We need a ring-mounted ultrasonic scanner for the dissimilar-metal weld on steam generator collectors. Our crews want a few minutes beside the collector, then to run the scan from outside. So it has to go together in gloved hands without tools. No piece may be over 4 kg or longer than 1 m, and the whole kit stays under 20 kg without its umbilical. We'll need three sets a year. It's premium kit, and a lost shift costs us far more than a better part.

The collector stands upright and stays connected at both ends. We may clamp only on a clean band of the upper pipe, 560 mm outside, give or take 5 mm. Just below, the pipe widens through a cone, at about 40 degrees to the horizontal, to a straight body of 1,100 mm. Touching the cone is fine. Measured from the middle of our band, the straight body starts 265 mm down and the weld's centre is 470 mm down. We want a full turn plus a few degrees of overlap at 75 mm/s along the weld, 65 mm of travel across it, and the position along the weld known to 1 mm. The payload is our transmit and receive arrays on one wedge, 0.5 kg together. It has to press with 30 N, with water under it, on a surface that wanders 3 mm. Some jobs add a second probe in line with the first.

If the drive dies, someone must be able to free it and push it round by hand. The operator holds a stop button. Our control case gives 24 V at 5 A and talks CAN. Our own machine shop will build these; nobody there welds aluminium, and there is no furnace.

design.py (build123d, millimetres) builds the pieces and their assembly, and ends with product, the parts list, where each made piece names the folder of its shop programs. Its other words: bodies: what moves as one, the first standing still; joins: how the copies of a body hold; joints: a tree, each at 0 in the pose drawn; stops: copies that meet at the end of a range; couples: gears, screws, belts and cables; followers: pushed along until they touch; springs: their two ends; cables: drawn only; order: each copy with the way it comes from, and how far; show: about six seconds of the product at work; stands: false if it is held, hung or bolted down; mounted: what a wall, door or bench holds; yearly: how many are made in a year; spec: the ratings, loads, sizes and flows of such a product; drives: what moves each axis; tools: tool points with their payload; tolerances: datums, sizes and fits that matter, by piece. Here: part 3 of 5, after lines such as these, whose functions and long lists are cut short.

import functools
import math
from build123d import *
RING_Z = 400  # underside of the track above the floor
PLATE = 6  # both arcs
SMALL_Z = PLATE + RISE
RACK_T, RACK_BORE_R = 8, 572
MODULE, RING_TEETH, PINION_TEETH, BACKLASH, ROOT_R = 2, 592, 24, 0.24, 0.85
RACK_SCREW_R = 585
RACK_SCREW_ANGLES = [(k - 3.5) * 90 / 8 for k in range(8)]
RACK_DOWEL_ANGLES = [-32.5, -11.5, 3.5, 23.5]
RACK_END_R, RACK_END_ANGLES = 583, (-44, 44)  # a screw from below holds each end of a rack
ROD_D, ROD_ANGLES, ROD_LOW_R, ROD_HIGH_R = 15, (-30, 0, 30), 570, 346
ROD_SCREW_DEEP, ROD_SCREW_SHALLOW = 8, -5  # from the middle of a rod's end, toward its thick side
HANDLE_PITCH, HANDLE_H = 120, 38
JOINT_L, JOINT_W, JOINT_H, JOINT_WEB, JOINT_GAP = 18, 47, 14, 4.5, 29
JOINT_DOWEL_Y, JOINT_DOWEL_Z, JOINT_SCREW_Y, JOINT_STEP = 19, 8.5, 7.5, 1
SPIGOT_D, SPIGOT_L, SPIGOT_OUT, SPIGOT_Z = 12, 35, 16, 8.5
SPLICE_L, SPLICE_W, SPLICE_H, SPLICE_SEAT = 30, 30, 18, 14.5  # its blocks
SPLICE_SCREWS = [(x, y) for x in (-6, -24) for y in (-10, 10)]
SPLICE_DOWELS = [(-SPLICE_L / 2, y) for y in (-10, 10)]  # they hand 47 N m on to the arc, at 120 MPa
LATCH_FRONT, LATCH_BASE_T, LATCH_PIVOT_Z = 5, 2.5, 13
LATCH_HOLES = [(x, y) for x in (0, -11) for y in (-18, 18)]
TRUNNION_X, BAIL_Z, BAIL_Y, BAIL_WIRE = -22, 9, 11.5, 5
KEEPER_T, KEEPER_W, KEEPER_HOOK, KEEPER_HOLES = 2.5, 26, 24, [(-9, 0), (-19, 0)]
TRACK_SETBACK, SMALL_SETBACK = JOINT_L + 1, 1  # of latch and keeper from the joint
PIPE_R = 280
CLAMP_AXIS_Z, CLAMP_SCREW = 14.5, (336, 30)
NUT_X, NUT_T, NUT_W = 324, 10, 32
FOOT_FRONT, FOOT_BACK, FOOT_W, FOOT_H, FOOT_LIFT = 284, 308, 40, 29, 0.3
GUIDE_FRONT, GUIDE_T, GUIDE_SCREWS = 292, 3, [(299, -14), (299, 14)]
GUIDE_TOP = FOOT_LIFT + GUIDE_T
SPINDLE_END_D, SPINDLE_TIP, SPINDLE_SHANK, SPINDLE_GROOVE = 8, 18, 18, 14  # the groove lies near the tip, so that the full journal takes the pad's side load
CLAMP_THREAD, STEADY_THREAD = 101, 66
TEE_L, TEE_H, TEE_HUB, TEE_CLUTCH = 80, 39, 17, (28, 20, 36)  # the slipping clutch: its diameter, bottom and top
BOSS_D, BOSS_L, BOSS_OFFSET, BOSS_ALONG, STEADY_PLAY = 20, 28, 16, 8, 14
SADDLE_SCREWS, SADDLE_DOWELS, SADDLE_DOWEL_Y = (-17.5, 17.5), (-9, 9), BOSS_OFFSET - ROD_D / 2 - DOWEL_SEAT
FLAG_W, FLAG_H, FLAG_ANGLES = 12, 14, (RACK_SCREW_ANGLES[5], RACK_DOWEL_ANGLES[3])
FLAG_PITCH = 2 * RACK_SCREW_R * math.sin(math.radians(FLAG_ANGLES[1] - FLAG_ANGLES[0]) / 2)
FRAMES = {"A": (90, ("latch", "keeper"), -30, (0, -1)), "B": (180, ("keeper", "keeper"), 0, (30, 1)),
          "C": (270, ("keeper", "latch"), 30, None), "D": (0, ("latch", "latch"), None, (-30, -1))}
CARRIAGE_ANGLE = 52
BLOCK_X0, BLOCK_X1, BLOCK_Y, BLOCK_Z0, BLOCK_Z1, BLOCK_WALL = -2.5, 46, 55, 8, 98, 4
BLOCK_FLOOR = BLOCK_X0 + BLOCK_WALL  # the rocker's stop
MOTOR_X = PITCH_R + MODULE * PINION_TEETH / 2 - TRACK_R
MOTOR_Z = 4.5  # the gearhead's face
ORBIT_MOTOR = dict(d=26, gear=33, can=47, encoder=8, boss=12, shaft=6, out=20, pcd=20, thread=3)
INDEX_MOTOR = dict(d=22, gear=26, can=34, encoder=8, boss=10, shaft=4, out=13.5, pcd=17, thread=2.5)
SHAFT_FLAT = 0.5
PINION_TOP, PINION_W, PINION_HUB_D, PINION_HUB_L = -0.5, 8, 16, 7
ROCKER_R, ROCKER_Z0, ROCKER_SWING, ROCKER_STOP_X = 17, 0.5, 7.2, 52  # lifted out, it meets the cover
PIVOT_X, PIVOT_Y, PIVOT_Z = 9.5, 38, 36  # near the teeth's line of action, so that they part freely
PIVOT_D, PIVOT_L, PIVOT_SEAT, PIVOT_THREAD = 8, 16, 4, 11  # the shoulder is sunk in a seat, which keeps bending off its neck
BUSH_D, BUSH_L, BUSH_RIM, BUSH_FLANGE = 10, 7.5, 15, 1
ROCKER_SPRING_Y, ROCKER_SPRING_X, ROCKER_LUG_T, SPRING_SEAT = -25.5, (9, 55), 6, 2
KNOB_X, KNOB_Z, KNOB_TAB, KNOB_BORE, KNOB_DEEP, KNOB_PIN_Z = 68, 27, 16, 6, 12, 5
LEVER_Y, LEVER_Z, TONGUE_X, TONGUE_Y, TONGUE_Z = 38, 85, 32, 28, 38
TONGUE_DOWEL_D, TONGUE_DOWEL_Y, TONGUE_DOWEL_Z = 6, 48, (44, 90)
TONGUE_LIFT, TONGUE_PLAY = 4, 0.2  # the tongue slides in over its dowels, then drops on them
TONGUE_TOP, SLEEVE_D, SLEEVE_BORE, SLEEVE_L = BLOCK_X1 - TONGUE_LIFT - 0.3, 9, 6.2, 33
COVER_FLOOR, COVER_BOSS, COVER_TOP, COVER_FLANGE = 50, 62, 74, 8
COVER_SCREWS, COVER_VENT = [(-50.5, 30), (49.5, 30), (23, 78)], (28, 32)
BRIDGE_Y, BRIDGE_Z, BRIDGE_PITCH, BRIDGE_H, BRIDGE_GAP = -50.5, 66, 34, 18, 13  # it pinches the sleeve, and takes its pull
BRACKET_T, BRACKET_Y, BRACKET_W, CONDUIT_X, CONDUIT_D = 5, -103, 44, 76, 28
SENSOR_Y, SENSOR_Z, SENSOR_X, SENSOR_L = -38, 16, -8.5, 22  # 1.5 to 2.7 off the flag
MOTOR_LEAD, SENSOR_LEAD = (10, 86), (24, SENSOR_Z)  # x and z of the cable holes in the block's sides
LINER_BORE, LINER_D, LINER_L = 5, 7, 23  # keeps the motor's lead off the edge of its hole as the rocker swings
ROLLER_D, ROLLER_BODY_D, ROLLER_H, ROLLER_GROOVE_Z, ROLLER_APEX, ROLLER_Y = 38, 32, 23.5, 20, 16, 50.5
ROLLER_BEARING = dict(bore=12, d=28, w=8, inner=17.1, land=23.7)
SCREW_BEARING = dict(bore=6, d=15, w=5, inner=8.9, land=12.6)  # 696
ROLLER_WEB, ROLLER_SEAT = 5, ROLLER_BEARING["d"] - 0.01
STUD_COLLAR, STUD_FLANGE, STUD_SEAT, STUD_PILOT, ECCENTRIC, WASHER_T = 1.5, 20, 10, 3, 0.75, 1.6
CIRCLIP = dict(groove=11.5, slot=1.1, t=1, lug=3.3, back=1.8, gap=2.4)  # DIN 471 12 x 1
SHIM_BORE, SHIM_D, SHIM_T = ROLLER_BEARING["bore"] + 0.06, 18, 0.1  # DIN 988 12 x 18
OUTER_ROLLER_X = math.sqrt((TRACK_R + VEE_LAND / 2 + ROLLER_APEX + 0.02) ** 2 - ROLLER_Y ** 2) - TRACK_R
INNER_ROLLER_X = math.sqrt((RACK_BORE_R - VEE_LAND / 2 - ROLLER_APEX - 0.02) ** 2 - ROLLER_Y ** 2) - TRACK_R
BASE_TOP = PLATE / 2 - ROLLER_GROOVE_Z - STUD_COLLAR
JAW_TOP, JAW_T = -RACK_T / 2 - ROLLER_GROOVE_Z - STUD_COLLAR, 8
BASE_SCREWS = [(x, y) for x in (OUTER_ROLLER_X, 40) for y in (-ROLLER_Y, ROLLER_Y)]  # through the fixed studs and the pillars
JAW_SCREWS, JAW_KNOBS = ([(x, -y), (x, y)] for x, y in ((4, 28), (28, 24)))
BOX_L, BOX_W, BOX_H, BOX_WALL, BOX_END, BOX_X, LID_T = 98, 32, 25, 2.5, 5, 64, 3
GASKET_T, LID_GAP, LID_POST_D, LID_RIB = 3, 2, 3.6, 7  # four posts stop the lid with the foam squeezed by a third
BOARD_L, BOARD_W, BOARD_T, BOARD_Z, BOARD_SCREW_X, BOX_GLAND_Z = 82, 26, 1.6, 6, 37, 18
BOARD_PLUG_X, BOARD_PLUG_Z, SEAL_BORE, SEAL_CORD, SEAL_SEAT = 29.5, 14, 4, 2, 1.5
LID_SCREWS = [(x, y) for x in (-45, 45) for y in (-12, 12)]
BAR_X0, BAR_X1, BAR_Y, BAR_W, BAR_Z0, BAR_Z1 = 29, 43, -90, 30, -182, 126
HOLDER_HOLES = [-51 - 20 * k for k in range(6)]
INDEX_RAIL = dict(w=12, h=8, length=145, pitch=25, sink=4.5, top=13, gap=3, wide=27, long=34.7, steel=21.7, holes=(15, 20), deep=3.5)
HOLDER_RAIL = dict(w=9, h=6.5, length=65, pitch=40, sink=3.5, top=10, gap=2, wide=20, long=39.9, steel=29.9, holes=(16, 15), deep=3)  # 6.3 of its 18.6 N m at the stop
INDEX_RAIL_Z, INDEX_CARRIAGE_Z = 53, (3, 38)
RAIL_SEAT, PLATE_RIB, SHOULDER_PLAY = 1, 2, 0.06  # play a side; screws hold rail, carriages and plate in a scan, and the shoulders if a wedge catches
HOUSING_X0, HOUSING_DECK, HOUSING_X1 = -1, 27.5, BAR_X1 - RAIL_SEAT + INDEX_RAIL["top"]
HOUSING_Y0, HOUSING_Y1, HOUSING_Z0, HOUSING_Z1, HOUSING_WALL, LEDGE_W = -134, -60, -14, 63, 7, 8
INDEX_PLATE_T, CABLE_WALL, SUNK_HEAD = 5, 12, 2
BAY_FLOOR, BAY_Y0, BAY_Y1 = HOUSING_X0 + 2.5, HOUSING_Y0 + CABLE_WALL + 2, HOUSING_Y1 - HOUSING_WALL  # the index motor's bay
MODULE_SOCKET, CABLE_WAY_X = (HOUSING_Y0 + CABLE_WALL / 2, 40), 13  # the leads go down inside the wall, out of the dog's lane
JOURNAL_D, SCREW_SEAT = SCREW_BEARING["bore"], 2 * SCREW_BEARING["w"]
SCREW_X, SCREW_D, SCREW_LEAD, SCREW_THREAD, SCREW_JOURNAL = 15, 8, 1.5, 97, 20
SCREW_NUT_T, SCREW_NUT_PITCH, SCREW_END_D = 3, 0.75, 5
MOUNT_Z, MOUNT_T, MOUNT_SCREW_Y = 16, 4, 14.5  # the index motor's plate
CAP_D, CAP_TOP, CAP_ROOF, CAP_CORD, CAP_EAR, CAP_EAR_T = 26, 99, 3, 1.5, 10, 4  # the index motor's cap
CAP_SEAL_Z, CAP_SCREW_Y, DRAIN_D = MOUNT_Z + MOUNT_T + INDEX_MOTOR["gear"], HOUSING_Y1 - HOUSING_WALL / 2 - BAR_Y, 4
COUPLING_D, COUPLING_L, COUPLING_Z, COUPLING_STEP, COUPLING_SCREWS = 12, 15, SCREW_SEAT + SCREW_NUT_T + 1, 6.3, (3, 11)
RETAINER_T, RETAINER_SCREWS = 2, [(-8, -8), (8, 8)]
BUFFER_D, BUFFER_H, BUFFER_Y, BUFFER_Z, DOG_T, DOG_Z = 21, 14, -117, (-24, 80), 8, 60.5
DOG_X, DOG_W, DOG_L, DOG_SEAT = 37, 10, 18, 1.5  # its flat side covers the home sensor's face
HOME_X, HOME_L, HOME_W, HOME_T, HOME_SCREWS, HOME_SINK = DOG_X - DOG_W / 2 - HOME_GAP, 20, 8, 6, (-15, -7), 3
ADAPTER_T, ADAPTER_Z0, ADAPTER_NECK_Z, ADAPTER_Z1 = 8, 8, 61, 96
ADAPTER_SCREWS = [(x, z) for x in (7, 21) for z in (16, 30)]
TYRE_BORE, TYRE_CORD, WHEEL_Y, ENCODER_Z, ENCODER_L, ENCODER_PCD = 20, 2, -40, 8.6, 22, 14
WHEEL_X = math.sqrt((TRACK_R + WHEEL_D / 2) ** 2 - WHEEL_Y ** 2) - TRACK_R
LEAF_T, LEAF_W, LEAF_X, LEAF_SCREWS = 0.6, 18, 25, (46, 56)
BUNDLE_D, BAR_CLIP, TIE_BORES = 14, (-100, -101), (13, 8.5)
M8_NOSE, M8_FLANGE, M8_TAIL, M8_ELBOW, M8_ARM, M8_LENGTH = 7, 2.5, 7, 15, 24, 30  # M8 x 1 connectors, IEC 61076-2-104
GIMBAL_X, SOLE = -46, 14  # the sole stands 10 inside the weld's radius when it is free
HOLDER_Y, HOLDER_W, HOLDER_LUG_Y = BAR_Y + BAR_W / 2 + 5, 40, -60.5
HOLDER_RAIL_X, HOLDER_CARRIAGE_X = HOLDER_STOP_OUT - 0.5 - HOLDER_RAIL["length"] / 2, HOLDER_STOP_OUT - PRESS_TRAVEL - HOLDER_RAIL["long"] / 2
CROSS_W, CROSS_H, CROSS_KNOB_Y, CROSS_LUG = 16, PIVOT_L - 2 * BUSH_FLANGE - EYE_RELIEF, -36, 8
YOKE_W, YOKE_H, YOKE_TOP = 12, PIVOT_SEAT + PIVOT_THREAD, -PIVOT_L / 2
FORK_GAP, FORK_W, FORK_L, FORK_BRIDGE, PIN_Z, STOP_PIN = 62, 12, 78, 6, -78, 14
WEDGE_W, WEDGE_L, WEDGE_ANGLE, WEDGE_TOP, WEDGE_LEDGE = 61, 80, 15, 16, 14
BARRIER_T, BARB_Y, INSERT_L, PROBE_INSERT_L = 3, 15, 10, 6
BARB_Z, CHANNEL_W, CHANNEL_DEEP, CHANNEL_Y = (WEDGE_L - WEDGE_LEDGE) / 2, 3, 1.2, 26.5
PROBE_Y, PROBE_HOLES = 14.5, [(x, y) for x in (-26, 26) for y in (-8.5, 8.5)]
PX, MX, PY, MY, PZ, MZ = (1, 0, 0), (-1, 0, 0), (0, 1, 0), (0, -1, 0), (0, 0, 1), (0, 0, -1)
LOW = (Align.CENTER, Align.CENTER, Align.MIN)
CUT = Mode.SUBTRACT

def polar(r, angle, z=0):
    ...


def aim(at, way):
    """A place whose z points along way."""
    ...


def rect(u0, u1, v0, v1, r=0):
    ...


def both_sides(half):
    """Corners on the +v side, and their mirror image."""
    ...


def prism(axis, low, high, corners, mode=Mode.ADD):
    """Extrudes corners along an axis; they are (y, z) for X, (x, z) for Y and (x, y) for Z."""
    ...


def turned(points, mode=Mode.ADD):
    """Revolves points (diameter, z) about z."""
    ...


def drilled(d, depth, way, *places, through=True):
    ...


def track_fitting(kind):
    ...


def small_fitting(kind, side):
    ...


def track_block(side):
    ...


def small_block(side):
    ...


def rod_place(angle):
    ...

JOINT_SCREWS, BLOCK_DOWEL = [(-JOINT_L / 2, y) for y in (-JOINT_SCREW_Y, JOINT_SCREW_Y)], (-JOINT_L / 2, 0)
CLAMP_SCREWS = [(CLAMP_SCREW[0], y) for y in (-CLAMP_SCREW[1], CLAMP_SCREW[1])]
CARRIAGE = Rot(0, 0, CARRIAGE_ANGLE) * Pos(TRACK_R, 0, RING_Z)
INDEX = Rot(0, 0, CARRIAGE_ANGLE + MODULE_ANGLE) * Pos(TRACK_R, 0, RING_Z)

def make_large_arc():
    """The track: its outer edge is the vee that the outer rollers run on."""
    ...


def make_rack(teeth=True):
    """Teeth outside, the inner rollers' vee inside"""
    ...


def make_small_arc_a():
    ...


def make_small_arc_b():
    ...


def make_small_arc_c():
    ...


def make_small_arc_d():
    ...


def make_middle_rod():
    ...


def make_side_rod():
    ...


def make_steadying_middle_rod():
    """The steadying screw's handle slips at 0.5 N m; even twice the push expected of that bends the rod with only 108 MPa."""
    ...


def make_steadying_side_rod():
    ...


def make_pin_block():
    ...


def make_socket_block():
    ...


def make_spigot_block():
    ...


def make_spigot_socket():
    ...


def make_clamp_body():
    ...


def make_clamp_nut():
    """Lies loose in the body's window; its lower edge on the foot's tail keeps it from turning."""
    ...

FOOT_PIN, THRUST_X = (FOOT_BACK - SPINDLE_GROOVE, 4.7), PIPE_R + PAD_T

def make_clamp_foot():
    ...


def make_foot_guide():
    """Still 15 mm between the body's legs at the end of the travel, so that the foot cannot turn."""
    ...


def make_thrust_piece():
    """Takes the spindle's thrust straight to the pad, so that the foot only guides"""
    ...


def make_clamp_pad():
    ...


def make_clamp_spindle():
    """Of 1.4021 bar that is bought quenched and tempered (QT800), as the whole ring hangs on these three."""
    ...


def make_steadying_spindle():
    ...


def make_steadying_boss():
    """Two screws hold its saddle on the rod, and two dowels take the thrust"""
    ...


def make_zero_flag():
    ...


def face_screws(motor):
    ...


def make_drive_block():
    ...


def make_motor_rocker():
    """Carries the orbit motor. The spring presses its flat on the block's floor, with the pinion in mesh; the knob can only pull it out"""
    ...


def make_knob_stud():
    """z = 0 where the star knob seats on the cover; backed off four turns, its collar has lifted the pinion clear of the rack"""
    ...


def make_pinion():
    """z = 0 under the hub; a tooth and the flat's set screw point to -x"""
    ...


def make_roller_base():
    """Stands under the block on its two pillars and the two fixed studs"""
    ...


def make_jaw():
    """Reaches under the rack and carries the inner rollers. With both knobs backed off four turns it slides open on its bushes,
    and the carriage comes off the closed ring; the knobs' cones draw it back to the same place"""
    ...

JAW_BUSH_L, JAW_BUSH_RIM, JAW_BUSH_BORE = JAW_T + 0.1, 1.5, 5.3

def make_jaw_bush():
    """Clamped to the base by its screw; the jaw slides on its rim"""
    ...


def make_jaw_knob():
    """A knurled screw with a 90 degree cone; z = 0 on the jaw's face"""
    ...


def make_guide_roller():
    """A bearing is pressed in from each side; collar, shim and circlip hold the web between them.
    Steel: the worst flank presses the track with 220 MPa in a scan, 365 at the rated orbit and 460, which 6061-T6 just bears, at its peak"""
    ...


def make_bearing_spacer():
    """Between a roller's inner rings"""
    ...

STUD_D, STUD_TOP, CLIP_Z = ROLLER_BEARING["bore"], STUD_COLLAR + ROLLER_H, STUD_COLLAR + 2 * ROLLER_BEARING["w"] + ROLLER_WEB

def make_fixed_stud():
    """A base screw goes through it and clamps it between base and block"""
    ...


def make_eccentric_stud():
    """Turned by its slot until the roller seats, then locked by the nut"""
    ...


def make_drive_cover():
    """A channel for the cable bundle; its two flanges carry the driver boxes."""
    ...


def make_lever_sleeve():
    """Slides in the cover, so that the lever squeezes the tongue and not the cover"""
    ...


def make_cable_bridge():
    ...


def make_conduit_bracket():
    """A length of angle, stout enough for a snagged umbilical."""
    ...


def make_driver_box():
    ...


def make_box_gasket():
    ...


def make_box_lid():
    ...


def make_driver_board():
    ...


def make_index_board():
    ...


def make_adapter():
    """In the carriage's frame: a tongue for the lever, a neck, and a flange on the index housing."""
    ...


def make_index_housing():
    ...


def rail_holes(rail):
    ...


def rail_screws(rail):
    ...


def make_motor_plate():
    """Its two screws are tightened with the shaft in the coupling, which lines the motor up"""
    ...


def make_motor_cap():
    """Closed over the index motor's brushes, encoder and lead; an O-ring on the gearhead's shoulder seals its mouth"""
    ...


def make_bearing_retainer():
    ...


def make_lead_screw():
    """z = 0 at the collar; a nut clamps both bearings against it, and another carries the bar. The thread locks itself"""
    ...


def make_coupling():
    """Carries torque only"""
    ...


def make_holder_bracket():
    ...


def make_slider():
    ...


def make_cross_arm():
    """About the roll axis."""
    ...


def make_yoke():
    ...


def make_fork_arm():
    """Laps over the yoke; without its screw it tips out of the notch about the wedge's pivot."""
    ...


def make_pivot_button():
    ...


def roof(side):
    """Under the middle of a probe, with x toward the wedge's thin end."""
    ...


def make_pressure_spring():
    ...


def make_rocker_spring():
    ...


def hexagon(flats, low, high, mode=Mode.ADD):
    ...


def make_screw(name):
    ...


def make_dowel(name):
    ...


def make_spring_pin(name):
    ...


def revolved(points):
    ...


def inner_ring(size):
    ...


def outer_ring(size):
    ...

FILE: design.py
def make_roller_shim():
    """Picked at assembly, as thick as still lets the circlip seat: a roller with end play lets the carriage rock on its vees"""
    return revolved(rect(SHIM_BORE, SHIM_D, 0, SHIM_T))


def make_roller_clip():
    """Goes on from the stud's end, with pliers."""
    r, lug, gap = CIRCLIP["groove"] / 2, CIRCLIP["lug"], CIRCLIP["gap"]
    with BuildPart() as clip:
        with BuildSketch() as flat:
            with Locations((0, 0.2 * CIRCLIP["back"])):
                Circle(r + 0.8 * CIRCLIP["back"])
            Rectangle(gap + 6, r + lug, align=(Align.CENTER, Align.MAX))
            Circle(r + lug, mode=Mode.INTERSECT)
            Circle(r, mode=CUT)
            Rectangle(gap, r + lug, align=(Align.CENTER, Align.MAX), mode=CUT)
            with Locations((-gap / 2 - 1.5, -r - 1.2), (gap / 2 + 1.5, -r - 1.2)):
                Circle(0.75, mode=CUT)
        extrude(flat.sketch, amount=CIRCLIP["t"])
    return clip.part


def make_bearing_nut():
    with BuildPart() as nut:
        hexagon(10, 0, SCREW_NUT_T)
        Cylinder(JOURNAL_D / 2, SCREW_NUT_T, align=LOW, mode=CUT)
    return nut.part


def make_lock_nut():
    with BuildPart() as nut:
        hexagon(13, 0, 6.8)
        turned([(0, 6.8), (12.2, 6.8), (10.4, 9.2), (0, 9.2)])
        Cylinder(4, 10, align=LOW, mode=CUT)
    return nut.part


def make_dome_nut():
    with BuildPart() as nut:
        hexagon(16, 0, 8)
        turned([(0, 8), (15.2, 8), (15.2, 20, 7.4), (0, 20)])
        Cylinder(5, 12, align=LOW, mode=CUT)
    return nut.part


def make_shoulder_screw():
    """z = 0 at the mouth of its seat."""
    end, tip, d, head = -PIVOT_SEAT, -PIVOT_SEAT - PIVOT_THREAD, PIVOT_D - 0.02, PIVOT_L + 0.1
    with BuildPart() as screw:
        turned([(0, tip), (4.8, tip), (6, tip + 0.6), (6, end - 2.6), (4.58, end - 2.6), (4.58, end), (d, end), (d, head), (13, head), (13, head + 5), (12, head + 5.5), (0, head + 5.5)])
        hexagon(4, head + 2.2, head + 6, CUT)
    return screw.part


def make_bush():
    bore, end = PIVOT_D + 0.04, BUSH_FLANGE - BUSH_L
    return revolved([(bore, end), (BUSH_D - 0.6, end), (BUSH_D, end + 0.8), (BUSH_D, 0), (BUSH_RIM, 0), (BUSH_RIM, BUSH_FLANGE), (bore, BUSH_FLANGE)])


HANDLE_SEAT = 16


def make_bow_handle():
    """z = 0 on the rod's axis; its feet are hollowed to the rod."""
    x, top = HANDLE_PITCH / 2, ROD_D / 2 + HANDLE_H
    with BuildPart() as handle:
        prism("Y", -10, 10, [(-x - 12, 3), (-x - 5, top - 2, 24), (0, top + 1, 200), (x + 5, top - 2, 24), (x + 12, 3), (x - 13, 3), (x - 16, top - 10, 12), (0, top - 8, 200), (16 - x, top - 10, 12), (13 - x, 3)])
        fillet(handle.edges().filter_by(lambda e: abs(abs(e.center().Y) - 10) < 0.01 and e.center().Z > 4), 3.5)
        Cylinder(ROD_D / 2, 2 * HANDLE_PITCH, rotation=(0, 90, 0), mode=CUT)
        with Locations((-x, 0, 0), (x, 0, 0)):
            Cylinder(2.75, top, align=LOW, mode=CUT)
            with Locations((0, 0, HANDLE_SEAT)):
                Cylinder(4.75, top, align=LOW, mode=CUT)
    return handle.part


def make_tee_handle():
    with BuildPart() as tee:
        for x, w, h in ((-TEE_L / 2, 11, 10), (0, TEE_HUB + 1, 14), (TEE_L / 2, 11, 10)):
            with BuildSketch(Plane.YZ.offset(x)):
                with Locations((0, TEE_H - 7 - abs(x) / 40)):
                    RectangleRounded(w, h, 4.5)
        loft()
        fillet(tee.edges().filter_by(lambda e: abs(abs(e.center().X) - TEE_L / 2) < 0.01), 2.5)
        turned([(0, 0), (TEE_HUB - 1, 0, 1), (TEE_HUB, TEE_H - 7), (0, TEE_H - 7)])
        d, low, high = TEE_CLUTCH
        turned([(0, low), (d, low, 1), (d, high, 2), (0, high)])
        Cylinder(SPINDLE_END_D / 2 + 0.02, SPINDLE_SHANK + 0.5, align=LOW, mode=CUT)
        drilled(3, TEE_HUB, MY, (0, TEE_HUB / 2, SPINDLE_SHANK / 2))
    return tee.part


def make_latch_base():
    """Pull-action latch: the lever's pivot stands over the origin, and the keeper lies toward +x."""
    with BuildPart() as base:
        prism("Z", 0, LATCH_BASE_T, rect(-30, LATCH_FRONT, -22, 22, 3))
        for y in (-4.5, 2.5):
            prism("Y", y, y + 2, [(LATCH_FRONT, 1), (LATCH_FRONT, LATCH_PIVOT_Z + 5, 4.5), (-7, LATCH_PIVOT_Z + 5), (-7, 20), (-14, 20), (-17, 1)])
        with Locations((0, 0, LATCH_PIVOT_Z)):
            Cylinder(2.5, 17, rotation=(90, 0, 0))
        drilled(4.4, LATCH_BASE_T, PZ, *[(x, y, 0) for x, y in LATCH_HOLES])
    return base.part


def make_latch_lever():
    with BuildPart() as lever:
        for y in (-7.3, 4.8):
            prism("Y", y, y + 2.5, [(6, LATCH_PIVOT_Z - 6, 5), (6, 22, 6), (-58, 22), (-58, 17), (-36, 14), (-29, 2.8, 4), (-16, 2.8, 4), (-9, LATCH_PIVOT_Z - 6)])
        prism("Z", 20, 22, rect(-98, -8, -7.3, 7.3))
        with Locations((0, 0, LATCH_PIVOT_Z)):
            Cylinder(2.55, 20, rotation=(90, 0, 0), mode=CUT)
        with Locations((TRUNNION_X, 0, BAIL_Z)):
            Cylinder(4.05, 20, rotation=(90, 0, 0), mode=CUT)
    return lever.part


def make_latch_grip():
    with BuildPart() as grip:
        prism("Z", 17, 25, both_sides([(-60, 11.5), (-96, 11.5, 20), (-107, 5, 4)]))
        fillet(grip.edges().filter_by(lambda e: e.center().X < -61 and abs(e.center().Z - 21) > 3.9), 2.5)
        prism("Z", 20.05, 21.95, rect(-98, -8, -7.25, 7.25), CUT)  # stretched over the lever
    return grip.part


def bail(setback):
    """The U-bolt with its trunnion and nuts, set to reach the keeper."""
    reach = 2 * setback + LATCH_FRONT + KEEPER_HOOK
    with BuildPart() as loop:
        with BuildLine(Plane.XY.offset(BAIL_Z)) as path:
            FilletPolyline((TRUNNION_X - 12, -BAIL_Y), (reach, -BAIL_Y), (reach, BAIL_Y), (TRUNNION_X - 12, BAIL_Y), radius=BAIL_WIRE / 2 + 0.4)
        with BuildSketch(Plane((TRUNNION_X - 12, -BAIL_Y, BAIL_Z), z_dir=PX)):
            Circle(BAIL_WIRE / 2)
        sweep(path=path.line)
        with Locations((TRUNNION_X, 0, BAIL_Z)):
            Cylinder(4, 34, rotation=(90, 0, 0))
        for x in (TRUNNION_X - 7.8, TRUNNION_X + 3.8):
            for y in (-BAIL_Y, BAIL_Y):
                prism("X", x, x + 4, [(y + u, BAIL_Z + v) for u, v, _ in (polar(4.6, 30 + 60 * k) for k in range(6))])
    return loop.part


def make_long_bail():
    return bail(TRACK_SETBACK)


def make_short_bail():
    return bail(SMALL_SETBACK)

def make_keeper():
    hook, low, r = BAIL_WIRE / 2 - KEEPER_HOOK, BAIL_Z - BAIL_WIRE / 2, BAIL_WIRE / 2 - 0.1
    with BuildPart() as keeper:
        prism("Z", 0, KEEPER_T, both_sides([(-4, 6, 1.5), (0, 6), (0, KEEPER_W / 2, 1.5), (-29, KEEPER_W / 2, 1.5)]))
        for y in (-8.5, 6.5):
            prism("Y", y, y + 2, [(0, 1), (0, 5), (-15, 14, 4), (hook - 2.5, 14, 1), (hook - 2.5, low + BAIL_WIRE + 0.1), (hook, low + BAIL_WIRE + 0.1, r), (hook, low, r), (hook - 3, low), (-29, KEEPER_T), (-29, 1)])
        drilled(4.4, KEEPER_T, PZ, *[(x, y, 0) for x, y in KEEPER_HOLES])
    return keeper.part


def gearmotor(size):
    """Planetary head, motor and encoder; the shaft points to -z from the face at z = 0."""
    d, gear, can = size["d"], size["gear"], size["gear"] + size["can"]
    with BuildPart() as case:
        turned([(size["shaft"] + 0.1, -1.5), (size["boss"], -1.5), (size["boss"], 0), (d, 0), (d, gear), (d - 2, gear), (d - 2, can), (d - 3, can), (d - 3, can + size["encoder"], 0.5),
                (0, can + size["encoder"]), (0, 8), (size["shaft"] + 0.1, 8)])
        with Locations(*face_screws(size)):
            Cylinder(size["thread"] / 2, 5, align=LOW, mode=CUT)
    return case.part


def motor_shaft(size):
    with BuildPart() as shaft:
        turned([(0, -size["out"]), (size["shaft"] - 0.6, -size["out"]), (size["shaft"], 0.3 - size["out"]), (size["shaft"], 8), (0, 8)])
        prism("Y", -4, 4, rect(size["shaft"] / 2 - SHAFT_FLAT, 4, -size["out"], -4), CUT)
    return shaft.part


def make_encoder():
    with BuildPart() as case:
        turned([(4.1, -LEAF_T), (8, -LEAF_T), (8, 0), (20, 0), (20, ENCODER_L, 0.5), (8, ENCODER_L), (8, ENCODER_L + M8_NOSE), (0, ENCODER_L + M8_NOSE), (0, 8), (4.1, 8)])
        with Locations((0, -ENCODER_PCD / 2), (0, ENCODER_PCD / 2)):
            Cylinder(1, 4.5, align=LOW, mode=CUT)
    return case.part


def o_ring(bore, cord):
    with BuildPart() as ring:
        Torus((bore + cord) / 2, cord / 2)
    return ring.part


def make_zero_sensor():
    with BuildPart() as sensor:
        Cylinder(4, SENSOR_L, align=LOW)
        hexagon(13, BLOCK_FLOOR - SENSOR_X, BLOCK_FLOOR - SENSOR_X + 3)
    return sensor.part


def make_home_sensor():
    """Its face looks along +x from the origin; its back lies on y = 0."""
    with BuildPart() as sensor:
        prism("Y", 0, HOME_T, rect(-HOME_L, 0, -HOME_W / 2, HOME_W / 2, 0.5))
        with Locations(*[aim((x, 0, 0), PY) for x in HOME_SCREWS]):
            Cylinder(1.25, HOME_T, align=LOW, mode=CUT)
    return sensor.part


def make_module_socket():
    with BuildPart() as socket:
        hexagon(11, 0, M8_FLANGE)
        turned(rect(0, 8, -M8_TAIL, M8_FLANGE + M8_NOSE))
    return socket.part


def cable_plug(angled):
    """Moulded, with its screw ring; the cable leaves along z, or along x if it is angled."""
    with BuildPart() as plug:
        top = M8_ELBOW + 4.7 if angled else M8_LENGTH
        turned([(8, 0), (10.5, 0), (10.5, 9), (9.4, 9), (9.4, top, 3), (0, top), (0, M8_NOSE + 0.2), (8, M8_NOSE + 0.2)])
        if angled:
            with Locations(aim((0, 0, M8_ELBOW), PX)):
                Cone(4.5, 3, M8_ARM, align=LOW)
    return plug.part


def rail_section(rail, play):
    w, h = rail["w"] / 2 + play, rail["h"]
    half = [(w, -play), (w, 0.45 * h), (w - 0.9, 0.58 * h), (w - 0.9, 0.68 * h), (w, 0.8 * h), (w, h + play)]
    return [*half, *[(-y, z) for y, z in reversed(half)]]


def profile_rail(rail):
    with BuildPart() as bar:
        prism("X", -rail["length"] / 2, rail["length"] / 2, rail_section(rail, 0))
        with Locations(*[(x, y, rail["h"]) for x, y in rail_screws(rail)]):
            CounterBoreHole(1.75, 3, rail["sink"])
    return bar.part


def rail_carriage(rail):
    w = rail["wide"] / 2
    with BuildPart() as block:
        prism("X", -rail["steel"] / 2, rail["steel"] / 2, rect(-w, w, rail["gap"], rail["top"]))
        prism("X", -rail["long"] / 2, rail["long"] / 2, rect(0.3 - w, w - 0.3, rail["gap"], rail["top"] - 0.4))
        prism("X", -rail["long"] / 2, rail["long"] / 2, rail_section(rail, 0.15), CUT)
        with Locations(*[(x, y, rail["top"] - rail["deep"]) for x, y in rail_holes(rail)]):
            Cylinder(1.5, rail["deep"], align=LOW, mode=CUT)
    return block.part


def make_star_knob():
    with BuildPart() as knob:  # DIN 6336
        with BuildSketch(Plane.XY.offset(10)) as star:
            Circle(16)
            with PolarLocations(18, 7):
                Circle(4.8, mode=CUT)
            fillet(star.vertices(), 2)
        extrude(amount=11)
        fillet(knob.edges().group_by(Axis.Z)[-1], 1.5)
        Cylinder(6, 10, align=LOW)
        Cylinder(KNOB_BORE / 2 + 0.01, KNOB_DEEP, align=LOW, mode=CUT)
        drilled(2, 12, MY, (0, 6, KNOB_PIN_Z))
    return knob.part


LEVER_STUD = 55


def make_clamping_lever():
    with BuildPart() as lever:
        for x, z, w, h in ((0, 14, 4.3, 3.5), (15, 17, 3.8, 3), (33, 22, 4.2, 3), (50, 26, 4.5, 2.8)):
            with BuildSketch(Plane((x, 0, z), x_dir=PY, z_dir=PX)):
                Ellipse(w, h)
        loft()
        fillet(lever.edges().group_by(Axis.X)[-1], 1.4)
        turned([(0, -LEVER_STUD), (4.8, -LEVER_STUD), (6, 0.6 - LEVER_STUD), (6, 0), (10, 0), (10, 4), (14, 4), (12.4, 20, 1), (6.6, 20), (6.6, 19), (0, 19)])
    return lever.part


def wing_screw(m, stud):
    with BuildPart() as wing:
        with BuildSketch(Plane.XY.offset(4)):
            Ellipse(11, 3.5)
        extrude(amount=9)
        prism("Y", -4, 4, [(-11, 0), (11, 0), (11, 13, 5), (-11, 13, 5)], Mode.INTERSECT)
        turned([(0, -stud), (0.8 * m, -stud), (m, 0.5 - stud), (m, 0), (10, 0), (9, 11, 1), (0, 11)])
    return wing.part


GLAND_THREAD = 8


def make_gland():
    with BuildPart() as gland:
        hexagon(11, 0, 2.5)
        turned([(0, -GLAND_THREAD), (8, -GLAND_THREAD), (8, 2.5), (10, 2.5), (10, 8, 2), (0, 8)])
        Cylinder(2.2, 20, mode=CUT)
    return gland.part


def make_gland_nut():
    with BuildPart() as nut:
        hexagon(11, 0, 3)
        Cylinder(4, 6, mode=CUT)
    return nut.part


def make_conduit_fitting():
    with BuildPart() as fitting:
        hexagon(34, 0, 6)
        turned([(0, -11), (25, -11), (25, 6), (35, 6), (35, 24, 2), (CONDUIT_D, 24), (CONDUIT_D, 8), (0, 8)])
        Cylinder(10.5, 30, mode=CUT)
    return fitting.part


def make_conduit_nut():
    with BuildPart() as nut:
        hexagon(30, 0, 5)
        Cylinder(12.5, 10, mode=CUT)
    return nut.part


CONDUIT_END = 64


def make_conduit_end():
    """The straight end of the corrugated conduit, snapped into its fitting."""
    ribs = [p for z in range(8, CONDUIT_END, 4) for p in ((CONDUIT_D, z), (CONDUIT_D, z + 2), (CONDUIT_D - 4, z + 2.4), (CONDUIT_D - 4, z + 3.6))]
    return revolved([(CONDUIT_D - 6, 8), *ribs, (CONDUIT_D - 6, CONDUIT_END - 0.4)])


CLIP_REACH, CLIP_T = 15, 1.4


def make_cable_clip():
    """Nylon P-clip: the screw stands on the origin, and the bundle runs along y."""
    r = BUNDLE_D / 2
    with BuildPart() as clip:
        prism("Z", 0, 2 * CLIP_T, rect(-CLIP_REACH, 5, -5, 5))
        with Locations((-CLIP_REACH, 0, r + CLIP_T)):
            Cylinder(r + CLIP_T, 10, rotation=(90, 0, 0))
            Cylinder(r + 0.05, 10, rotation=(90, 0, 0), mode=CUT)
        drilled(4.3, 2 * CLIP_T, PZ, (0, 0, 0))
    return clip.part


def cable_tie(d):
    """Drawn tight round leads that run along z."""
    with BuildPart() as tie:
        turned(rect(d, d + 2, -1.25, 1.25))
        prism("Z", -2.2, 2.2, rect(d / 2 + 0.2, d / 2 + 4.2, -2.2, 2.2))
    return tie.part


BUFFER_SEAT = 8


def make_buffer():
    return revolved([(5.3, 0), (BUFFER_D, 0), (BUFFER_D, BUFFER_H, 2), (9.5, BUFFER_H), (9.5, BUFFER_SEAT), (5.3, BUFFER_SEAT)])


PROBE_FLANGE, PROBE_BOOT = 4, (40, 0, 14)


def make_probe():
    with BuildPart() as probe:
        prism("Z", 0, PROBE_FLANGE, rect(-30, 30, -13, 13, 2))
        prism("X", -22, 22, [(-13, 1), (13, 1), (13, 22, 2), (-13, 22, 2)])
        with Locations(Pos(22, 0, PROBE_BOOT[2]) * Rot(0, 90, 0)):
            Cone(4.5, 3, PROBE_BOOT[0] - 22, align=LOW)
        drilled(3.2, PROBE_FLANGE, PZ, *[(x, y, 0) for x, y in PROBE_HOLES])
    return probe.part


def make_barb():
    with BuildPart() as barb:
        hexagon(8, 0, 4)
        turned([(0, -4.5), (5, -4.5), (5, 4), (4, 4), (4, 7), (4.8, 7), (3.8, 10.6), (4.8, 10.7), (3.8, 14.3), (4.8, 14.4), (3.8, 18), (0, 18)])
        Cylinder(1.25, 40, mode=CUT)
    return barb.part


def make_umbilical_plug():
    """Hood of the multipole plug for the control case; the cables enter by a gland from -x."""
    with BuildPart() as hood:
        prism("Z", 0, 43, rect(0, 70, -40, 40, 6))
        prism("X", 70, 82, rect(-34, 34, 5, 38, 3))
        with Locations(Pos(-20, 0, 21.5) * Rot(0, 90, 0)):
            Cylinder(12.5, 20, align=LOW)
    return hood.part


OUTLET_D, OUTLET_L, PROBE_PLUG_H, WATER_PLUG_D = 34, 35, 16, 12


def make_conduit_outlet():
    """Closes round the conduit's far end, where the leads part; it is open, so that water drains clear of the plugs"""
    return revolved([(CONDUIT_D, 0), (OUTLET_D, 0), (OUTLET_D, OUTLET_L, 3), (21, OUTLET_L), (21, 20), (CONDUIT_D, 20)])


def make_probe_plug():
    """The cable enters from -x"""
    with BuildPart() as hood:
        prism("Z", 0, PROBE_PLUG_H, rect(14, 50, -17, 17, 3))
        prism("X", 50, 57, rect(-14, 14, 3, PROBE_PLUG_H - 3, 2))
        with Locations(aim((0, 0, PROBE_PLUG_H / 2), PX)):
            Cone(3, 5, 15, align=LOW)
    return hood.part


def make_water_plug():
    return revolved([(6, 0), (WATER_PLUG_D, 0), (WATER_PLUG_D, 14), (5, 14), (5, 28, 0.8), (2.7, 28), (2.7, 10), (6, 10)])


def make_stop_box():
    with BuildPart() as box:
        prism("Z", 0, 53, rect(-34, 34, -34, 34, 5))
        fillet(box.edges().group_by(Axis.Z)[-1], 2)
        turned([(18.2, 53), (29.5, 53), (29.5, 64, 0.6), (18.2, 64)])
    return box.part


def make_stop_button():
    return revolved([(0, 53), (18, 53), (18, 73), (40, 73, 0.7), (40, 92, 8), (0, 92)])


# ---------------------------------------------------------------- places in the closed ring
FRAME = {k: Rot(0, 0, FRAMES[k][0]) * Pos(0, 0, RING_Z) for k in FRAMES}
UPPER = {k: FRAME[k] * Pos(0, 0, SMALL_Z) for k in FRAMES}
FLIP, ALONG_X, ALONG_Y = Rot(180, 0, 0), Rot(0, 90, 0), Rot(-90, 0, 0)
RACK_SCREWS = [(k, a) for k in FRAMES for a in RACK_SCREW_ANGLES if (k, a) != ("B", FLAG_ANGLES[0])]
RACK_DOWELS = [(k, a) for k in FRAMES for a in RACK_DOWEL_ANGLES if (k, a) != ("B", FLAG_ANGLES[1])]
FLAG = FRAME["B"] * Rot(0, 0, sum(FLAG_ANGLES) / 2) * Pos(math.sqrt(RACK_SCREW_R ** 2 - FLAG_PITCH ** 2 / 4), 0, PLATE)
steadied = lambda k, a: FRAMES[k][3] is not None and FRAMES[k][3][0] == a
RODS = {name: [(k, a) for k in FRAMES for a in ROD_ANGLES if (a != 0, steadied(k, a)) == kind]
        for name, kind in (("Middle rod", (False, False)), ("Side rod", (True, False)), ("Steadying middle rod", (False, True)), ("Steadying side rod", (True, True)))}
HANDLES = [FRAME[k] * rod_place(a) * Rot(math.copysign(90, a), 0, 0) for k in FRAMES for a in ROD_ANGLES if a]
PIN_BLOCKS, SOCKET_BLOCKS = ([FRAME[k] * track_block(side) for k in FRAMES] for side in (-1, 1))
SMALL_ENDS = [(k, side, kind) for k in FRAMES for side, kind in zip((1, -1), FRAMES[k][1])]
SPLICES = [UPPER[k] * small_block(side) for k, side, _ in SMALL_ENDS]
SPIGOT_BLOCKS, SPIGOT_SOCKETS = ([p for p, (_, _, kind) in zip(SPLICES, SMALL_ENDS) if kind == want] for want in ("latch", "keeper"))
LATCHES, KEEPERS = ([*[FRAME[k] * track_fitting(want) for k in FRAMES], *[UPPER[k] * small_fitting(kind, side) for k, side, kind in SMALL_ENDS if kind == want]] for want in ("latch", "keeper"))
CLAMPS = [UPPER[k] * Rot(0, 0, FRAMES[k][2]) * Pos(0, 0, PLATE) for k in "ABC"]
CLAMP_SPINDLES = [p * Pos(FOOT_BACK, 0, CLAMP_AXIS_Z) * ALONG_X * Rot(0, 0, turn) for p, turn in zip(CLAMPS, (90, 70, 0))]
BOSSES = [FRAME[k] * rod_place(FRAMES[k][3][0]) * Pos(-BOSS_ALONG, FRAMES[k][3][1] * BOSS_OFFSET, 0) * Rot(0, 0, 90 + 90 * FRAMES[k][3][1]) for k in "ABD"]
STEADY_SPINDLES = [p * Pos(0, 0, BOSS_L / 2 + STEADY_PLAY - STEADY_THREAD) * Rot(0, 0, turn) for p, turn in zip(BOSSES, (90, 30, 20))]
TEES = [*[p * Pos(0, 0, CLAMP_THREAD) for p in CLAMP_SPINDLES], *[p * Pos(0, 0, STEADY_THREAD) for p in STEADY_SPINDLES]]
ROCKER = CARRIAGE * Pos(MOTOR_X, 0, 0)
PINION = ROCKER * Pos(0, 0, PINION_TOP - PINION_W - PINION_HUB_L) * Rot(0, 0, (CARRIAGE_ANGLE * RING_TEETH % 360) / PINION_TEETH)
STUDS = [CARRIAGE * Pos(OUTER_ROLLER_X, y, BASE_TOP) for y in (-ROLLER_Y, ROLLER_Y)] + [CARRIAGE * Pos(INNER_ROLLER_X, y, JAW_TOP) * Rot(0, 0, 180 * (y < 0)) for y in (-ROLLER_Y, ROLLER_Y)]
ROLLERS = [p * Pos(0, 0, STUD_COLLAR) for p in STUDS]
KNOB = CARRIAGE * Pos(KNOB_X, 0, KNOB_Z) * ALONG_X
LEVER = CARRIAGE * Pos(TONGUE_TOP, LEVER_Y, LEVER_Z) * ALONG_X
BOXES = [CARRIAGE * Pos(BOX_X, 0, BLOCK_Z1) * Rot(0, 0, 90), CARRIAGE * Pos(BOX_X, 0, BLOCK_Z0) * Rot(0, 0, 90) * FLIP]  # orbit, index
CONDUIT = CARRIAGE * Pos(CONDUIT_X, BRACKET_Y, BRIDGE_Z) * Rot(90, 0, 0)
SCREW = INDEX * Pos(SCREW_X, BAR_Y, HOUSING_Z0)
COUPLING = SCREW * Pos(0, 0, COUPLING_Z)
MOUNT = INDEX * Pos(SCREW_X, BAR_Y, MOUNT_Z)
CAP = INDEX * Pos(SCREW_X, BAR_Y, 0)
BAR = INDEX * Pos(0, BAR_Y, 0)
RAIL, *RAIL_CARRIAGES = (BAR * Pos(BAR_X1 - RAIL_SEAT, 0, z) * ALONG_X for z in (INDEX_RAIL_Z, *INDEX_CARRIAGE_Z))
DOG = BAR * Pos(DOG_X, DOG_SEAT - BAR_W / 2, DOG_Z) * Rot(90, 0, 0)
WHEEL = INDEX * Pos(WHEEL_X, WHEEL_Y, PLATE / 2)
ENCODER = INDEX * Pos(WHEEL_X, WHEEL_Y, ENCODER_Z)
ROLLER_BEARINGS = [p * Pos(0, 0, z) for p in ROLLERS for z in (0, ROLLER_BEARING["w"] + ROLLER_WEB)]
SCREW_BEARINGS = [SCREW * Pos(0, 0, z) for z in (0, SCREW_BEARING["w"])]
GLANDS = [*[p * aim((side * BOX_L / 2, 0, BOX_GLAND_Z), (side, 0, 0)) for p in BOXES for side in (-1, 1)], CARRIAGE * aim((MOTOR_LEAD[0], BLOCK_Y, MOTOR_LEAD[1]), PY),
          CARRIAGE * aim((SENSOR_LEAD[0], -BLOCK_Y, SENSOR_LEAD[1]), MY), CAP * Pos(0, 0, CAP_TOP)]
SOCKET = INDEX * Pos(HOUSING_X1 + INDEX_PLATE_T, *MODULE_SOCKET) * ALONG_X
MODULE_PLUG, ENCODER_PLUG = SOCKET * Pos(0, 0, M8_FLANGE) * Rot(0, 0, -20), ENCODER * Pos(0, 0, ENCODER_L)
HOME = INDEX * Pos(HOME_X, BAY_Y0, DOG_Z)
CLIP = INDEX * Pos(BAR_X1, *BAR_CLIP) * ALONG_X * Rot(0, 0, -90)
HOLDERS = [INDEX * Pos(0, 0, z) for z in (HOLDER_HOLES[-1], HOLDER_HOLES[0])]  # for a scan the empty one comes off by its wing screw, or both go to the tandem holes
HOLDER_RAILS, HOLDER_CARRIAGES = ([p * Pos(x, HOLDER_Y, 0) * ALONG_Y for p in HOLDERS] for x in (HOLDER_RAIL_X, HOLDER_CARRIAGE_X))
GIMBALS = [p * Pos(GIMBAL_X, 0, 0) for p in HOLDERS]
PIVOTS = [CARRIAGE * Pos(PIVOT_X, PIVOT_Y, PIVOT_Z) * FLIP, *[p * Pos(0, 0, YOKE_TOP) for p in GIMBALS]]
WEDGE = GIMBALS[0] * Pos(0, 0, PIN_Z)
PROBES = [WEDGE * roof(side) for side in (-1, 1)]
BARBS = [WEDGE * Pos(WEDGE_TOP, y, BARB_Z) * ALONG_X for y in (-BARB_Y, BARB_Y)]
COIL = Pos(880, 250, 0)
PLUG, STOP = COIL * Pos(0, 110, 0) * Rot(0, 0, -20), COIL * Pos(90, -50, 0) * Rot(0, 0, 20)
OUTLET = COIL * aim((-135, -40, OUTLET_D / 2), PY)
PROBE_PLUGS = [COIL * Pos(-70, y, 0) * Rot(0, 0, turn) for y, turn in ((55, 0), (20, -35))]
WATER_PLUGS = [COIL * aim((x, 75, WATER_PLUG_D / 2), PY) for x in (-170, -150)]
TIES = [INDEX * Plane((60, -66, -166), x_dir=PX, z_dir=(0, 0.7, -0.7)).location, INDEX * Plane((24, 46, -262), x_dir=PY, z_dir=(-0.5, 0, -0.85)).location]

if __name__ == "__main__":
    screw, dowel = make_screw, make_dowel
    large_arc, rack, middle_rod, side_rod, pin_block, socket_block = make_large_arc(), make_rack(), make_middle_rod(), make_side_rod(), make_pin_block(), make_socket_block()
    spigot_block, spigot_socket, foot_guide, jaw_bush, jaw_knob = make_spigot_block(), make_spigot_socket(), make_foot_guide(), make_jaw_bush(), make_jaw_knob()
    washer, probe_insert, probe_plug, water_plug = revolved(rect(8.4, 16, 0, WASHER_T)), revolved(rect(3, 4, -PROBE_INSERT_L, 0)), make_probe_plug(), make_water_plug()
    handle, tee, keeper, latch_base, latch_lever, latch_grip = make_bow_handle(), make_tee_handle(), make_keeper(), make_latch_base(), make_latch_lever(), make_latch_grip()
    long_bail, short_bail, clamp_body, clamp_nut, foot, pad = make_long_bail(), make_short_bail(), make_clamp_body(), make_clamp_nut(), make_clamp_foot(), make_clamp_pad()
    clamp_spindle, thrust_piece, steadying_spindle, boss, dome_nut = make_clamp_spindle(), make_thrust_piece(), make_steadying_spindle(), make_steadying_boss(), make_dome_nut()
    roller, fixed_stud, eccentric_stud, roller_clip, lock_nut = make_guide_roller(), make_fixed_stud(), make_eccentric_stud(), make_roller_clip(), make_lock_nut()
    roller_inner, roller_outer, screw_inner, screw_outer = (ring(size) for size in (ROLLER_BEARING, SCREW_BEARING) for ring in (inner_ring, outer_ring))
    spacer, shim, bush, pivot, gland, buffer = make_bearing_spacer(), make_roller_shim(), make_bush(), make_shoulder_screw(), make_gland(), make_buffer()
    box, gasket, lid, seal, gland_nut = make_driver_box(), make_box_gasket(), make_box_lid(), o_ring(SEAL_BORE, SEAL_CORD), make_gland_nut()
    bracket, slider, cross_arm, yoke, fork_arm, button = make_holder_bracket(), make_slider(), make_cross_arm(), make_yoke(), make_fork_arm(), make_pivot_button()
    holder_rail, holder_carriage, spring, probe, barb = profile_rail(HOLDER_RAIL), rail_carriage(HOLDER_RAIL), make_pressure_spring(), make_probe(), make_barb()
    long_wing, short_wing, steadying_side_rod, index_carriage = wing_screw(5, 40), wing_screw(4, 16), make_steadying_side_rod(), rail_carriage(INDEX_RAIL)
    rod_feet = lambda e: [p for k in FRAMES for a in ROD_ANGLES for p in (FRAME[k] * Pos(polar(ROD_LOW_R - e, a)) * FLIP, UPPER[k] * Pos(polar(ROD_HIGH_R + e, a, PLATE)))]
    assembly = Compound(children=[
        *[FRAME[k] * large_arc for k in FRAMES],  # Large arc
        *[FRAME[k] * Pos(0, 0, -RACK_T) * rack for k in FRAMES],  # Rack
        UPPER["A"] * make_small_arc_a(),  # Small arc A-1
        UPPER["B"] * make_small_arc_b(),  # Small arc B-1
        UPPER["C"] * make_small_arc_c(),  # Small arc C-1
        UPPER["D"] * make_small_arc_d(),  # Small arc D-1
        *[FRAME[k] * rod_place(a) * middle_rod for k, a in RODS["Middle rod"]],  # Middle rod
        *[FRAME[k] * rod_place(a) * side_rod for k, a in RODS["Side rod"]],  # Side rod
        *[FRAME[k] * rod_place(a) * make_steadying_middle_rod() for k, a in RODS["Steadying middle rod"]],  # Steadying middle rod
        *[FRAME[k] * rod_place(a) * steadying_side_rod for k, a in RODS["Steadying side rod"]],  # Steadying side rod
        *[p * screw("Rod screw") for p in rod_feet(ROD_SCREW_DEEP)],  # Rod screw
        *[p * screw("Short rod screw") for p in rod_feet(ROD_SCREW_SHALLOW)],  # Short rod screw
        *[FRAME[k] * Pos(polar(RACK_SCREW_R, a, PLATE)) * screw("Rack screw") for k, a in RACK_SCREWS],  # Rack screw
        *[FRAME[k] * Pos(polar(RACK_SCREW_R, a, PLATE)) * FLIP * dowel("Rack dowel") for k, a in RACK_DOWELS],  # Rack dowel
        *[FRAME[k] * Pos(polar(RACK_END_R, a, -RACK_T)) * FLIP * screw("Rack end screw") for k in FRAMES for a in RACK_END_ANGLES],  # Rack end screw
        FLAG * make_zero_flag(),  # Zero flag-1
        FLAG * Pos(0, -FLAG_PITCH / 2, FLAG_H) * screw("Flag screw"),  # Flag screw-1
        FLAG * Pos(0, FLAG_PITCH / 2, FLAG_H) * FLIP * dowel("Flag dowel"),  # Flag dowel-1
        *[p * handle for p in HANDLES],  # Bow handle
        *[p * Pos(x, 0, HANDLE_SEAT) * screw("Handle screw") for p in HANDLES for x in (-HANDLE_PITCH / 2, HANDLE_PITCH / 2)],  # Handle screw
        *[p * pin_block for p in PIN_BLOCKS],  # Pin block
        *[p * socket_block for p in SOCKET_BLOCKS],  # Socket block
        *[p * Pos(x, y, JOINT_WEB) * screw("Block screw") for p in PIN_BLOCKS + SOCKET_BLOCKS for x, y in JOINT_SCREWS],  # Block screw
        *[p * Pos(-14, y, JOINT_DOWEL_Z) * ALONG_X * dowel("Joint dowel") for p in PIN_BLOCKS for y in (-JOINT_DOWEL_Y, JOINT_DOWEL_Y)],  # Joint dowel
        *[p * Pos(*BLOCK_DOWEL, JOINT_WEB) * FLIP * dowel("Block dowel") for p in PIN_BLOCKS + SOCKET_BLOCKS],  # Block dowel
        *[p * spigot_block for p in SPIGOT_BLOCKS],  # Spigot block
        *[p * spigot_socket for p in SPIGOT_SOCKETS],  # Spigot socket
        *[p * Pos(x, y, SPLICE_SEAT) * screw("Splice screw") for p in SPLICES for x, y in SPLICE_SCREWS],  # Splice screw
        *[p * Pos(x, y, -PLATE) * dowel("Splice dowel") for p in SPLICES for x, y in SPLICE_DOWELS],  # Splice dowel
        *[p * aim((SPIGOT_OUT, 0, SPIGOT_Z), MX) * dowel("Spigot") for p in SPIGOT_BLOCKS],  # Spigot
        *[p * latch_base for p in LATCHES],  # Latch base
        *[p * latch_lever for p in LATCHES],  # Latch lever
        *[p * latch_grip for p in LATCHES],  # Latch grip
        *[p * long_bail for p in LATCHES[:4]],  # Long bail
        *[p * short_bail for p in LATCHES[4:]],  # Short bail
        *[p * Pos(x, y, LATCH_BASE_T) * screw("Latch screw") for p in LATCHES for x, y in LATCH_HOLES],  # Latch screw
        *[p * keeper for p in KEEPERS],  # Keeper
        *[p * Pos(x, y, KEEPER_T) * screw("Keeper screw") for p in KEEPERS for x, y in KEEPER_HOLES],  # Keeper screw
        *[p * clamp_body for p in CLAMPS],  # Clamp body
        *[p * Pos(x, y, -PLATE) * FLIP * screw("Clamp screw") for p in CLAMPS for x, y in CLAMP_SCREWS],  # Clamp screw
        *[p * Pos(NUT_X, 0, CLAMP_AXIS_Z) * ALONG_X * Rot(0, 0, 180) * clamp_nut for p in CLAMPS],  # Clamp nut
        *[p * clamp_spindle for p in CLAMP_SPINDLES],  # Clamp spindle
        *[p * foot for p in CLAMPS],  # Clamp foot
        *[p * Pos(THRUST_X, 0, CLAMP_AXIS_Z) * ALONG_X * thrust_piece for p in CLAMPS],  # Thrust piece
        *[p * Pos(*FOOT_PIN, GUIDE_TOP + 0.5) * make_spring_pin("Foot pin") for p in CLAMPS],  # Foot pin
        *[p * Pos(0, 0, FOOT_LIFT) * foot_guide for p in CLAMPS],  # Foot guide
        *[p * Pos(x, y, FOOT_LIFT) * FLIP * screw("Foot screw") for p in CLAMPS for x, y in GUIDE_SCREWS],  # Foot screw
        *[p * Pos(PIPE_R, 0, CLAMP_AXIS_Z) * ALONG_X * pad for p in CLAMPS],  # Clamp pad
        *[p * boss for p in BOSSES],  # Steadying boss
        *[p * aim((x, SADDLE_DOWEL_Y, 0), PY) * dowel("Boss dowel") for p in BOSSES for x in SADDLE_DOWELS],  # Boss dowel
        *[p * aim((x, 0, 0), MY) * screw("Boss screw") for p in BOSSES for x in SADDLE_SCREWS],  # Boss screw
        *[p * steadying_spindle for p in STEADY_SPINDLES],  # Steadying spindle
        *[p * Pos(0, 0, -BOSS_L / 2 - STEADY_PLAY) * FLIP * dome_nut for p in BOSSES],  # Dome nut
        *[p * tee for p in TEES[:3]],  # T-handle
        *[p * tee for p in TEES[3:]],  # Cone handle
        *[p * Pos(0, -8, SPINDLE_SHANK / 2) * ALONG_Y * make_spring_pin("Handle pin") for p in TEES],  # Handle pin
        CARRIAGE * make_drive_block(),  # Drive block-1
        *[CARRIAGE * aim((TONGUE_X + TONGUE_LIFT, TONGUE_DOWEL_Y, z), MX) * dowel("Tongue dowel") for z in TONGUE_DOWEL_Z],  # Tongue dowel

        CARRIAGE * make_roller_base(),  # Roller base-1
        *[CARRIAGE * Pos(x, y, JAW_TOP) * FLIP * screw("Base screw") for x, y in BASE_SCREWS],  # Base screw
        CARRIAGE * make_jaw(),  # Jaw-1
        *[CARRIAGE * Pos(x, y, JAW_TOP) * FLIP * jaw_bush for x, y in JAW_SCREWS],  # Jaw bush
        *[CARRIAGE * Pos(x, y, JAW_TOP - JAW_BUSH_L - JAW_BUSH_RIM) * FLIP * screw("Jaw screw") for x, y in JAW_SCREWS],  # Jaw screw
        *[CARRIAGE * Pos(x, y, JAW_TOP - JAW_T) * FLIP * jaw_knob for x, y in JAW_KNOBS],  # Jaw knob
        *[p * fixed_stud for p in STUDS[:2]],  # Fixed stud
        *[p * eccentric_stud for p in STUDS[2:]],  # Eccentric stud
        *[p * Pos(0, ECCENTRIC, -JAW_T) * FLIP * washer for p in STUDS[2:]],  # Stud washer
        *[p * Pos(0, ECCENTRIC, -JAW_T - WASHER_T) * FLIP * lock_nut for p in STUDS[2:]],  # Stud nut
        *[p * roller for p in ROLLERS],  # Guide roller
        *[p * roller_inner for p in ROLLER_BEARINGS],  # Roller bearing inner
        *[p * roller_outer for p in ROLLER_BEARINGS],  # Roller bearing outer
        *[p * Pos(0, 0, ROLLER_BEARING["w"]) * spacer for p in ROLLERS],  # Bearing spacer
        *[p * Pos(0, 0, CLIP_Z) * shim for p in STUDS],  # Roller shim
        *[p * Pos(0, 0, CLIP_Z + SHIM_T) * roller_clip for p in STUDS],  # Roller clip
        ROCKER * make_motor_rocker(),  # Motor rocker-1
        *[p * pivot for p in PIVOTS],  # Pivot screw
        *[p * q * bush for p in PIVOTS for q in (Pos(0, 0, (PIVOT_L - CROSS_H) / 2) * FLIP, Pos(0, 0, (PIVOT_L + CROSS_H) / 2))],  # Pivot bush
        CARRIAGE * Pos(ROCKER_SPRING_X[0], ROCKER_SPRING_Y, KNOB_Z) * ALONG_X * make_rocker_spring(),  # Rocker spring-1
        ROCKER * Pos(0, 0, MOTOR_Z) * gearmotor(ORBIT_MOTOR),  # Orbit gearmotor-1
        PINION * Pos(0, 0, MOTOR_Z - PINION_TOP + PINION_W + PINION_HUB_L) * Rot(0, 0, 180) * motor_shaft(ORBIT_MOTOR),  # Orbit motor shaft-1
        *[ROCKER * Pos(x, y, ROCKER_Z0) * FLIP * screw("Orbit motor screw") for x, y in face_screws(ORBIT_MOTOR)],  # Orbit motor screw
        PINION * make_pinion(),  # Pinion-1
        PINION * aim((SHAFT_FLAT - ORBIT_MOTOR["shaft"] / 2 - 5, 0, PINION_HUB_L / 2), MX) * screw("Pinion set screw"),  # Pinion set screw-1
        PINION * aim((0, -ORBIT_MOTOR["shaft"] / 2 - 5, PINION_HUB_L / 2), MY) * screw("Pinion set screw"),  # Pinion set screw-2
        CARRIAGE * Pos(SENSOR_X, SENSOR_Y, SENSOR_Z) * ALONG_X * make_zero_sensor(),  # Zero sensor-1
        CARRIAGE * make_drive_cover(),  # Drive cover-1
        *[CARRIAGE * aim((COVER_FLOOR, y, z), PX) * screw("Cover screw") for y, z in COVER_SCREWS],  # Cover screw
        KNOB * make_star_knob(),  # Star knob-1
        KNOB * make_knob_stud(),  # Knob stud-1
        KNOB * Pos(0, -6, KNOB_PIN_Z) * ALONG_Y * make_spring_pin("Knob pin"),  # Knob pin-1
        LEVER * make_lever_sleeve(),  # Lever sleeve-1
        LEVER * Pos(0, 0, SLEEVE_L) * make_clamping_lever(),  # Clamping lever-1
        CARRIAGE * Pos(0, 0, BRIDGE_Z) * make_conduit_bracket(),  # Conduit bracket-1
        CARRIAGE * Pos(COVER_FLOOR + BRACKET_T, BRIDGE_Y, BRIDGE_Z) * Rot(90, 0, 0) * make_cable_bridge(),  # Cable bridge-1
        *[CARRIAGE * aim((COVER_FLOOR + BRACKET_T + BRIDGE_H, BRIDGE_Y, BRIDGE_Z + s * BRIDGE_PITCH / 2), PX) * screw("Bridge screw") for s in (-1, 1)],  # Bridge screw
        CONDUIT * make_conduit_fitting(),  # Conduit fitting-1
        CONDUIT * Pos(0, 0, -BRACKET_T) * FLIP * make_conduit_nut(),  # Conduit nut-1
        CONDUIT * make_conduit_end(),  # Conduit end-1
        *[p * box for p in BOXES],  # Driver box
        *[p * Pos(x, 0, SEAL_SEAT / 2) * seal for p in BOXES for x in (-BOARD_SCREW_X, BOARD_SCREW_X)],  # Box seal
        BOXES[0] * Pos(0, 0, BOARD_Z) * make_driver_board(),  # Driver board-1
        BOXES[1] * Pos(0, 0, BOARD_Z) * make_index_board(),  # Index board-1
        *[p * Pos(x, 0, BOARD_Z + BOARD_T) * screw("Board screw") for p in BOXES for x in (-BOARD_SCREW_X, BOARD_SCREW_X)],  # Board screw
        *[p * Pos(0, 0, BOX_H) * gasket for p in BOXES],  # Box gasket
        *[p * Pos(0, 0, BOX_H + LID_GAP) * lid for p in BOXES],  # Box lid
        *[p * Pos(x, y, BOX_H + LID_GAP + LID_T) * screw("Lid screw") for p in BOXES for x, y in LID_SCREWS],  # Lid screw
        *[p * gland for p in GLANDS],  # Cable gland
        GLANDS[4] * Pos(0, 0, -GLAND_THREAD) * revolved(rect(LINER_BORE, LINER_D, -LINER_L, 0)),  # Lead liner-1
        *[p * Pos(0, 0, -wall) * FLIP * gland_nut for p, wall in (*[(p, BOX_END) for p in GLANDS[:4]], (GLANDS[-1], CAP_ROOF))],  # Gland nut
        CARRIAGE * make_adapter(),  # Adapter-1
        *[INDEX * aim((x, HOUSING_Y0 - ADAPTER_T, z), MY) * screw("Adapter screw") for x, z in ADAPTER_SCREWS],  # Adapter screw
        INDEX * make_index_housing(),  # Index housing-1
        SCREW * make_lead_screw(),  # Lead screw-1
        *[p * screw_inner for p in SCREW_BEARINGS],  # Screw bearing inner
        *[p * screw_outer for p in SCREW_BEARINGS],  # Screw bearing outer
        SCREW * Pos(0, 0, SCREW_SEAT) * make_bearing_nut(),  # Bearing nut-1
        SCREW * Pos(0, 0, -RETAINER_T) * make_bearing_retainer(),  # Bearing retainer-1
        *[SCREW * Pos(x, y, -RETAINER_T) * FLIP * screw("Retainer screw") for x, y in RETAINER_SCREWS],  # Retainer screw
        COUPLING * make_coupling(),  # Coupling-1
        *[COUPLING * aim((d / 2 - SHAFT_FLAT + 3, 0, z), PX) * screw("Coupling set screw") for d, z in zip((SCREW_END_D, INDEX_MOTOR["shaft"]), COUPLING_SCREWS)],  # Coupling set screw
        MOUNT * make_motor_plate(),  # Motor plate-1
        MOUNT * Pos(0, 0, MOUNT_T) * gearmotor(INDEX_MOTOR),  # Index gearmotor-1
        MOUNT * Pos(0, 0, MOUNT_T) * motor_shaft(INDEX_MOTOR),  # Index motor shaft-1
        *[MOUNT * Pos(x, y, 0) * FLIP * screw("Index motor screw") for x, y in face_screws(INDEX_MOTOR)],  # Index motor screw
        *[MOUNT * Pos(0, y, MOUNT_T) * screw("Motor plate screw") for y in (-MOUNT_SCREW_Y, MOUNT_SCREW_Y)],  # Motor plate screw
        CAP * make_motor_cap(),  # Motor cap-1
        CAP * Pos(0, 0, CAP_SEAL_Z + CAP_CORD / 2) * o_ring(INDEX_MOTOR["d"] - 2, CAP_CORD),  # Cap seal-1
        CAP * Pos(0, CAP_SCREW_Y, HOUSING_Z1 + CAP_EAR_T) * screw("Cap screw"),  # Cap screw-1
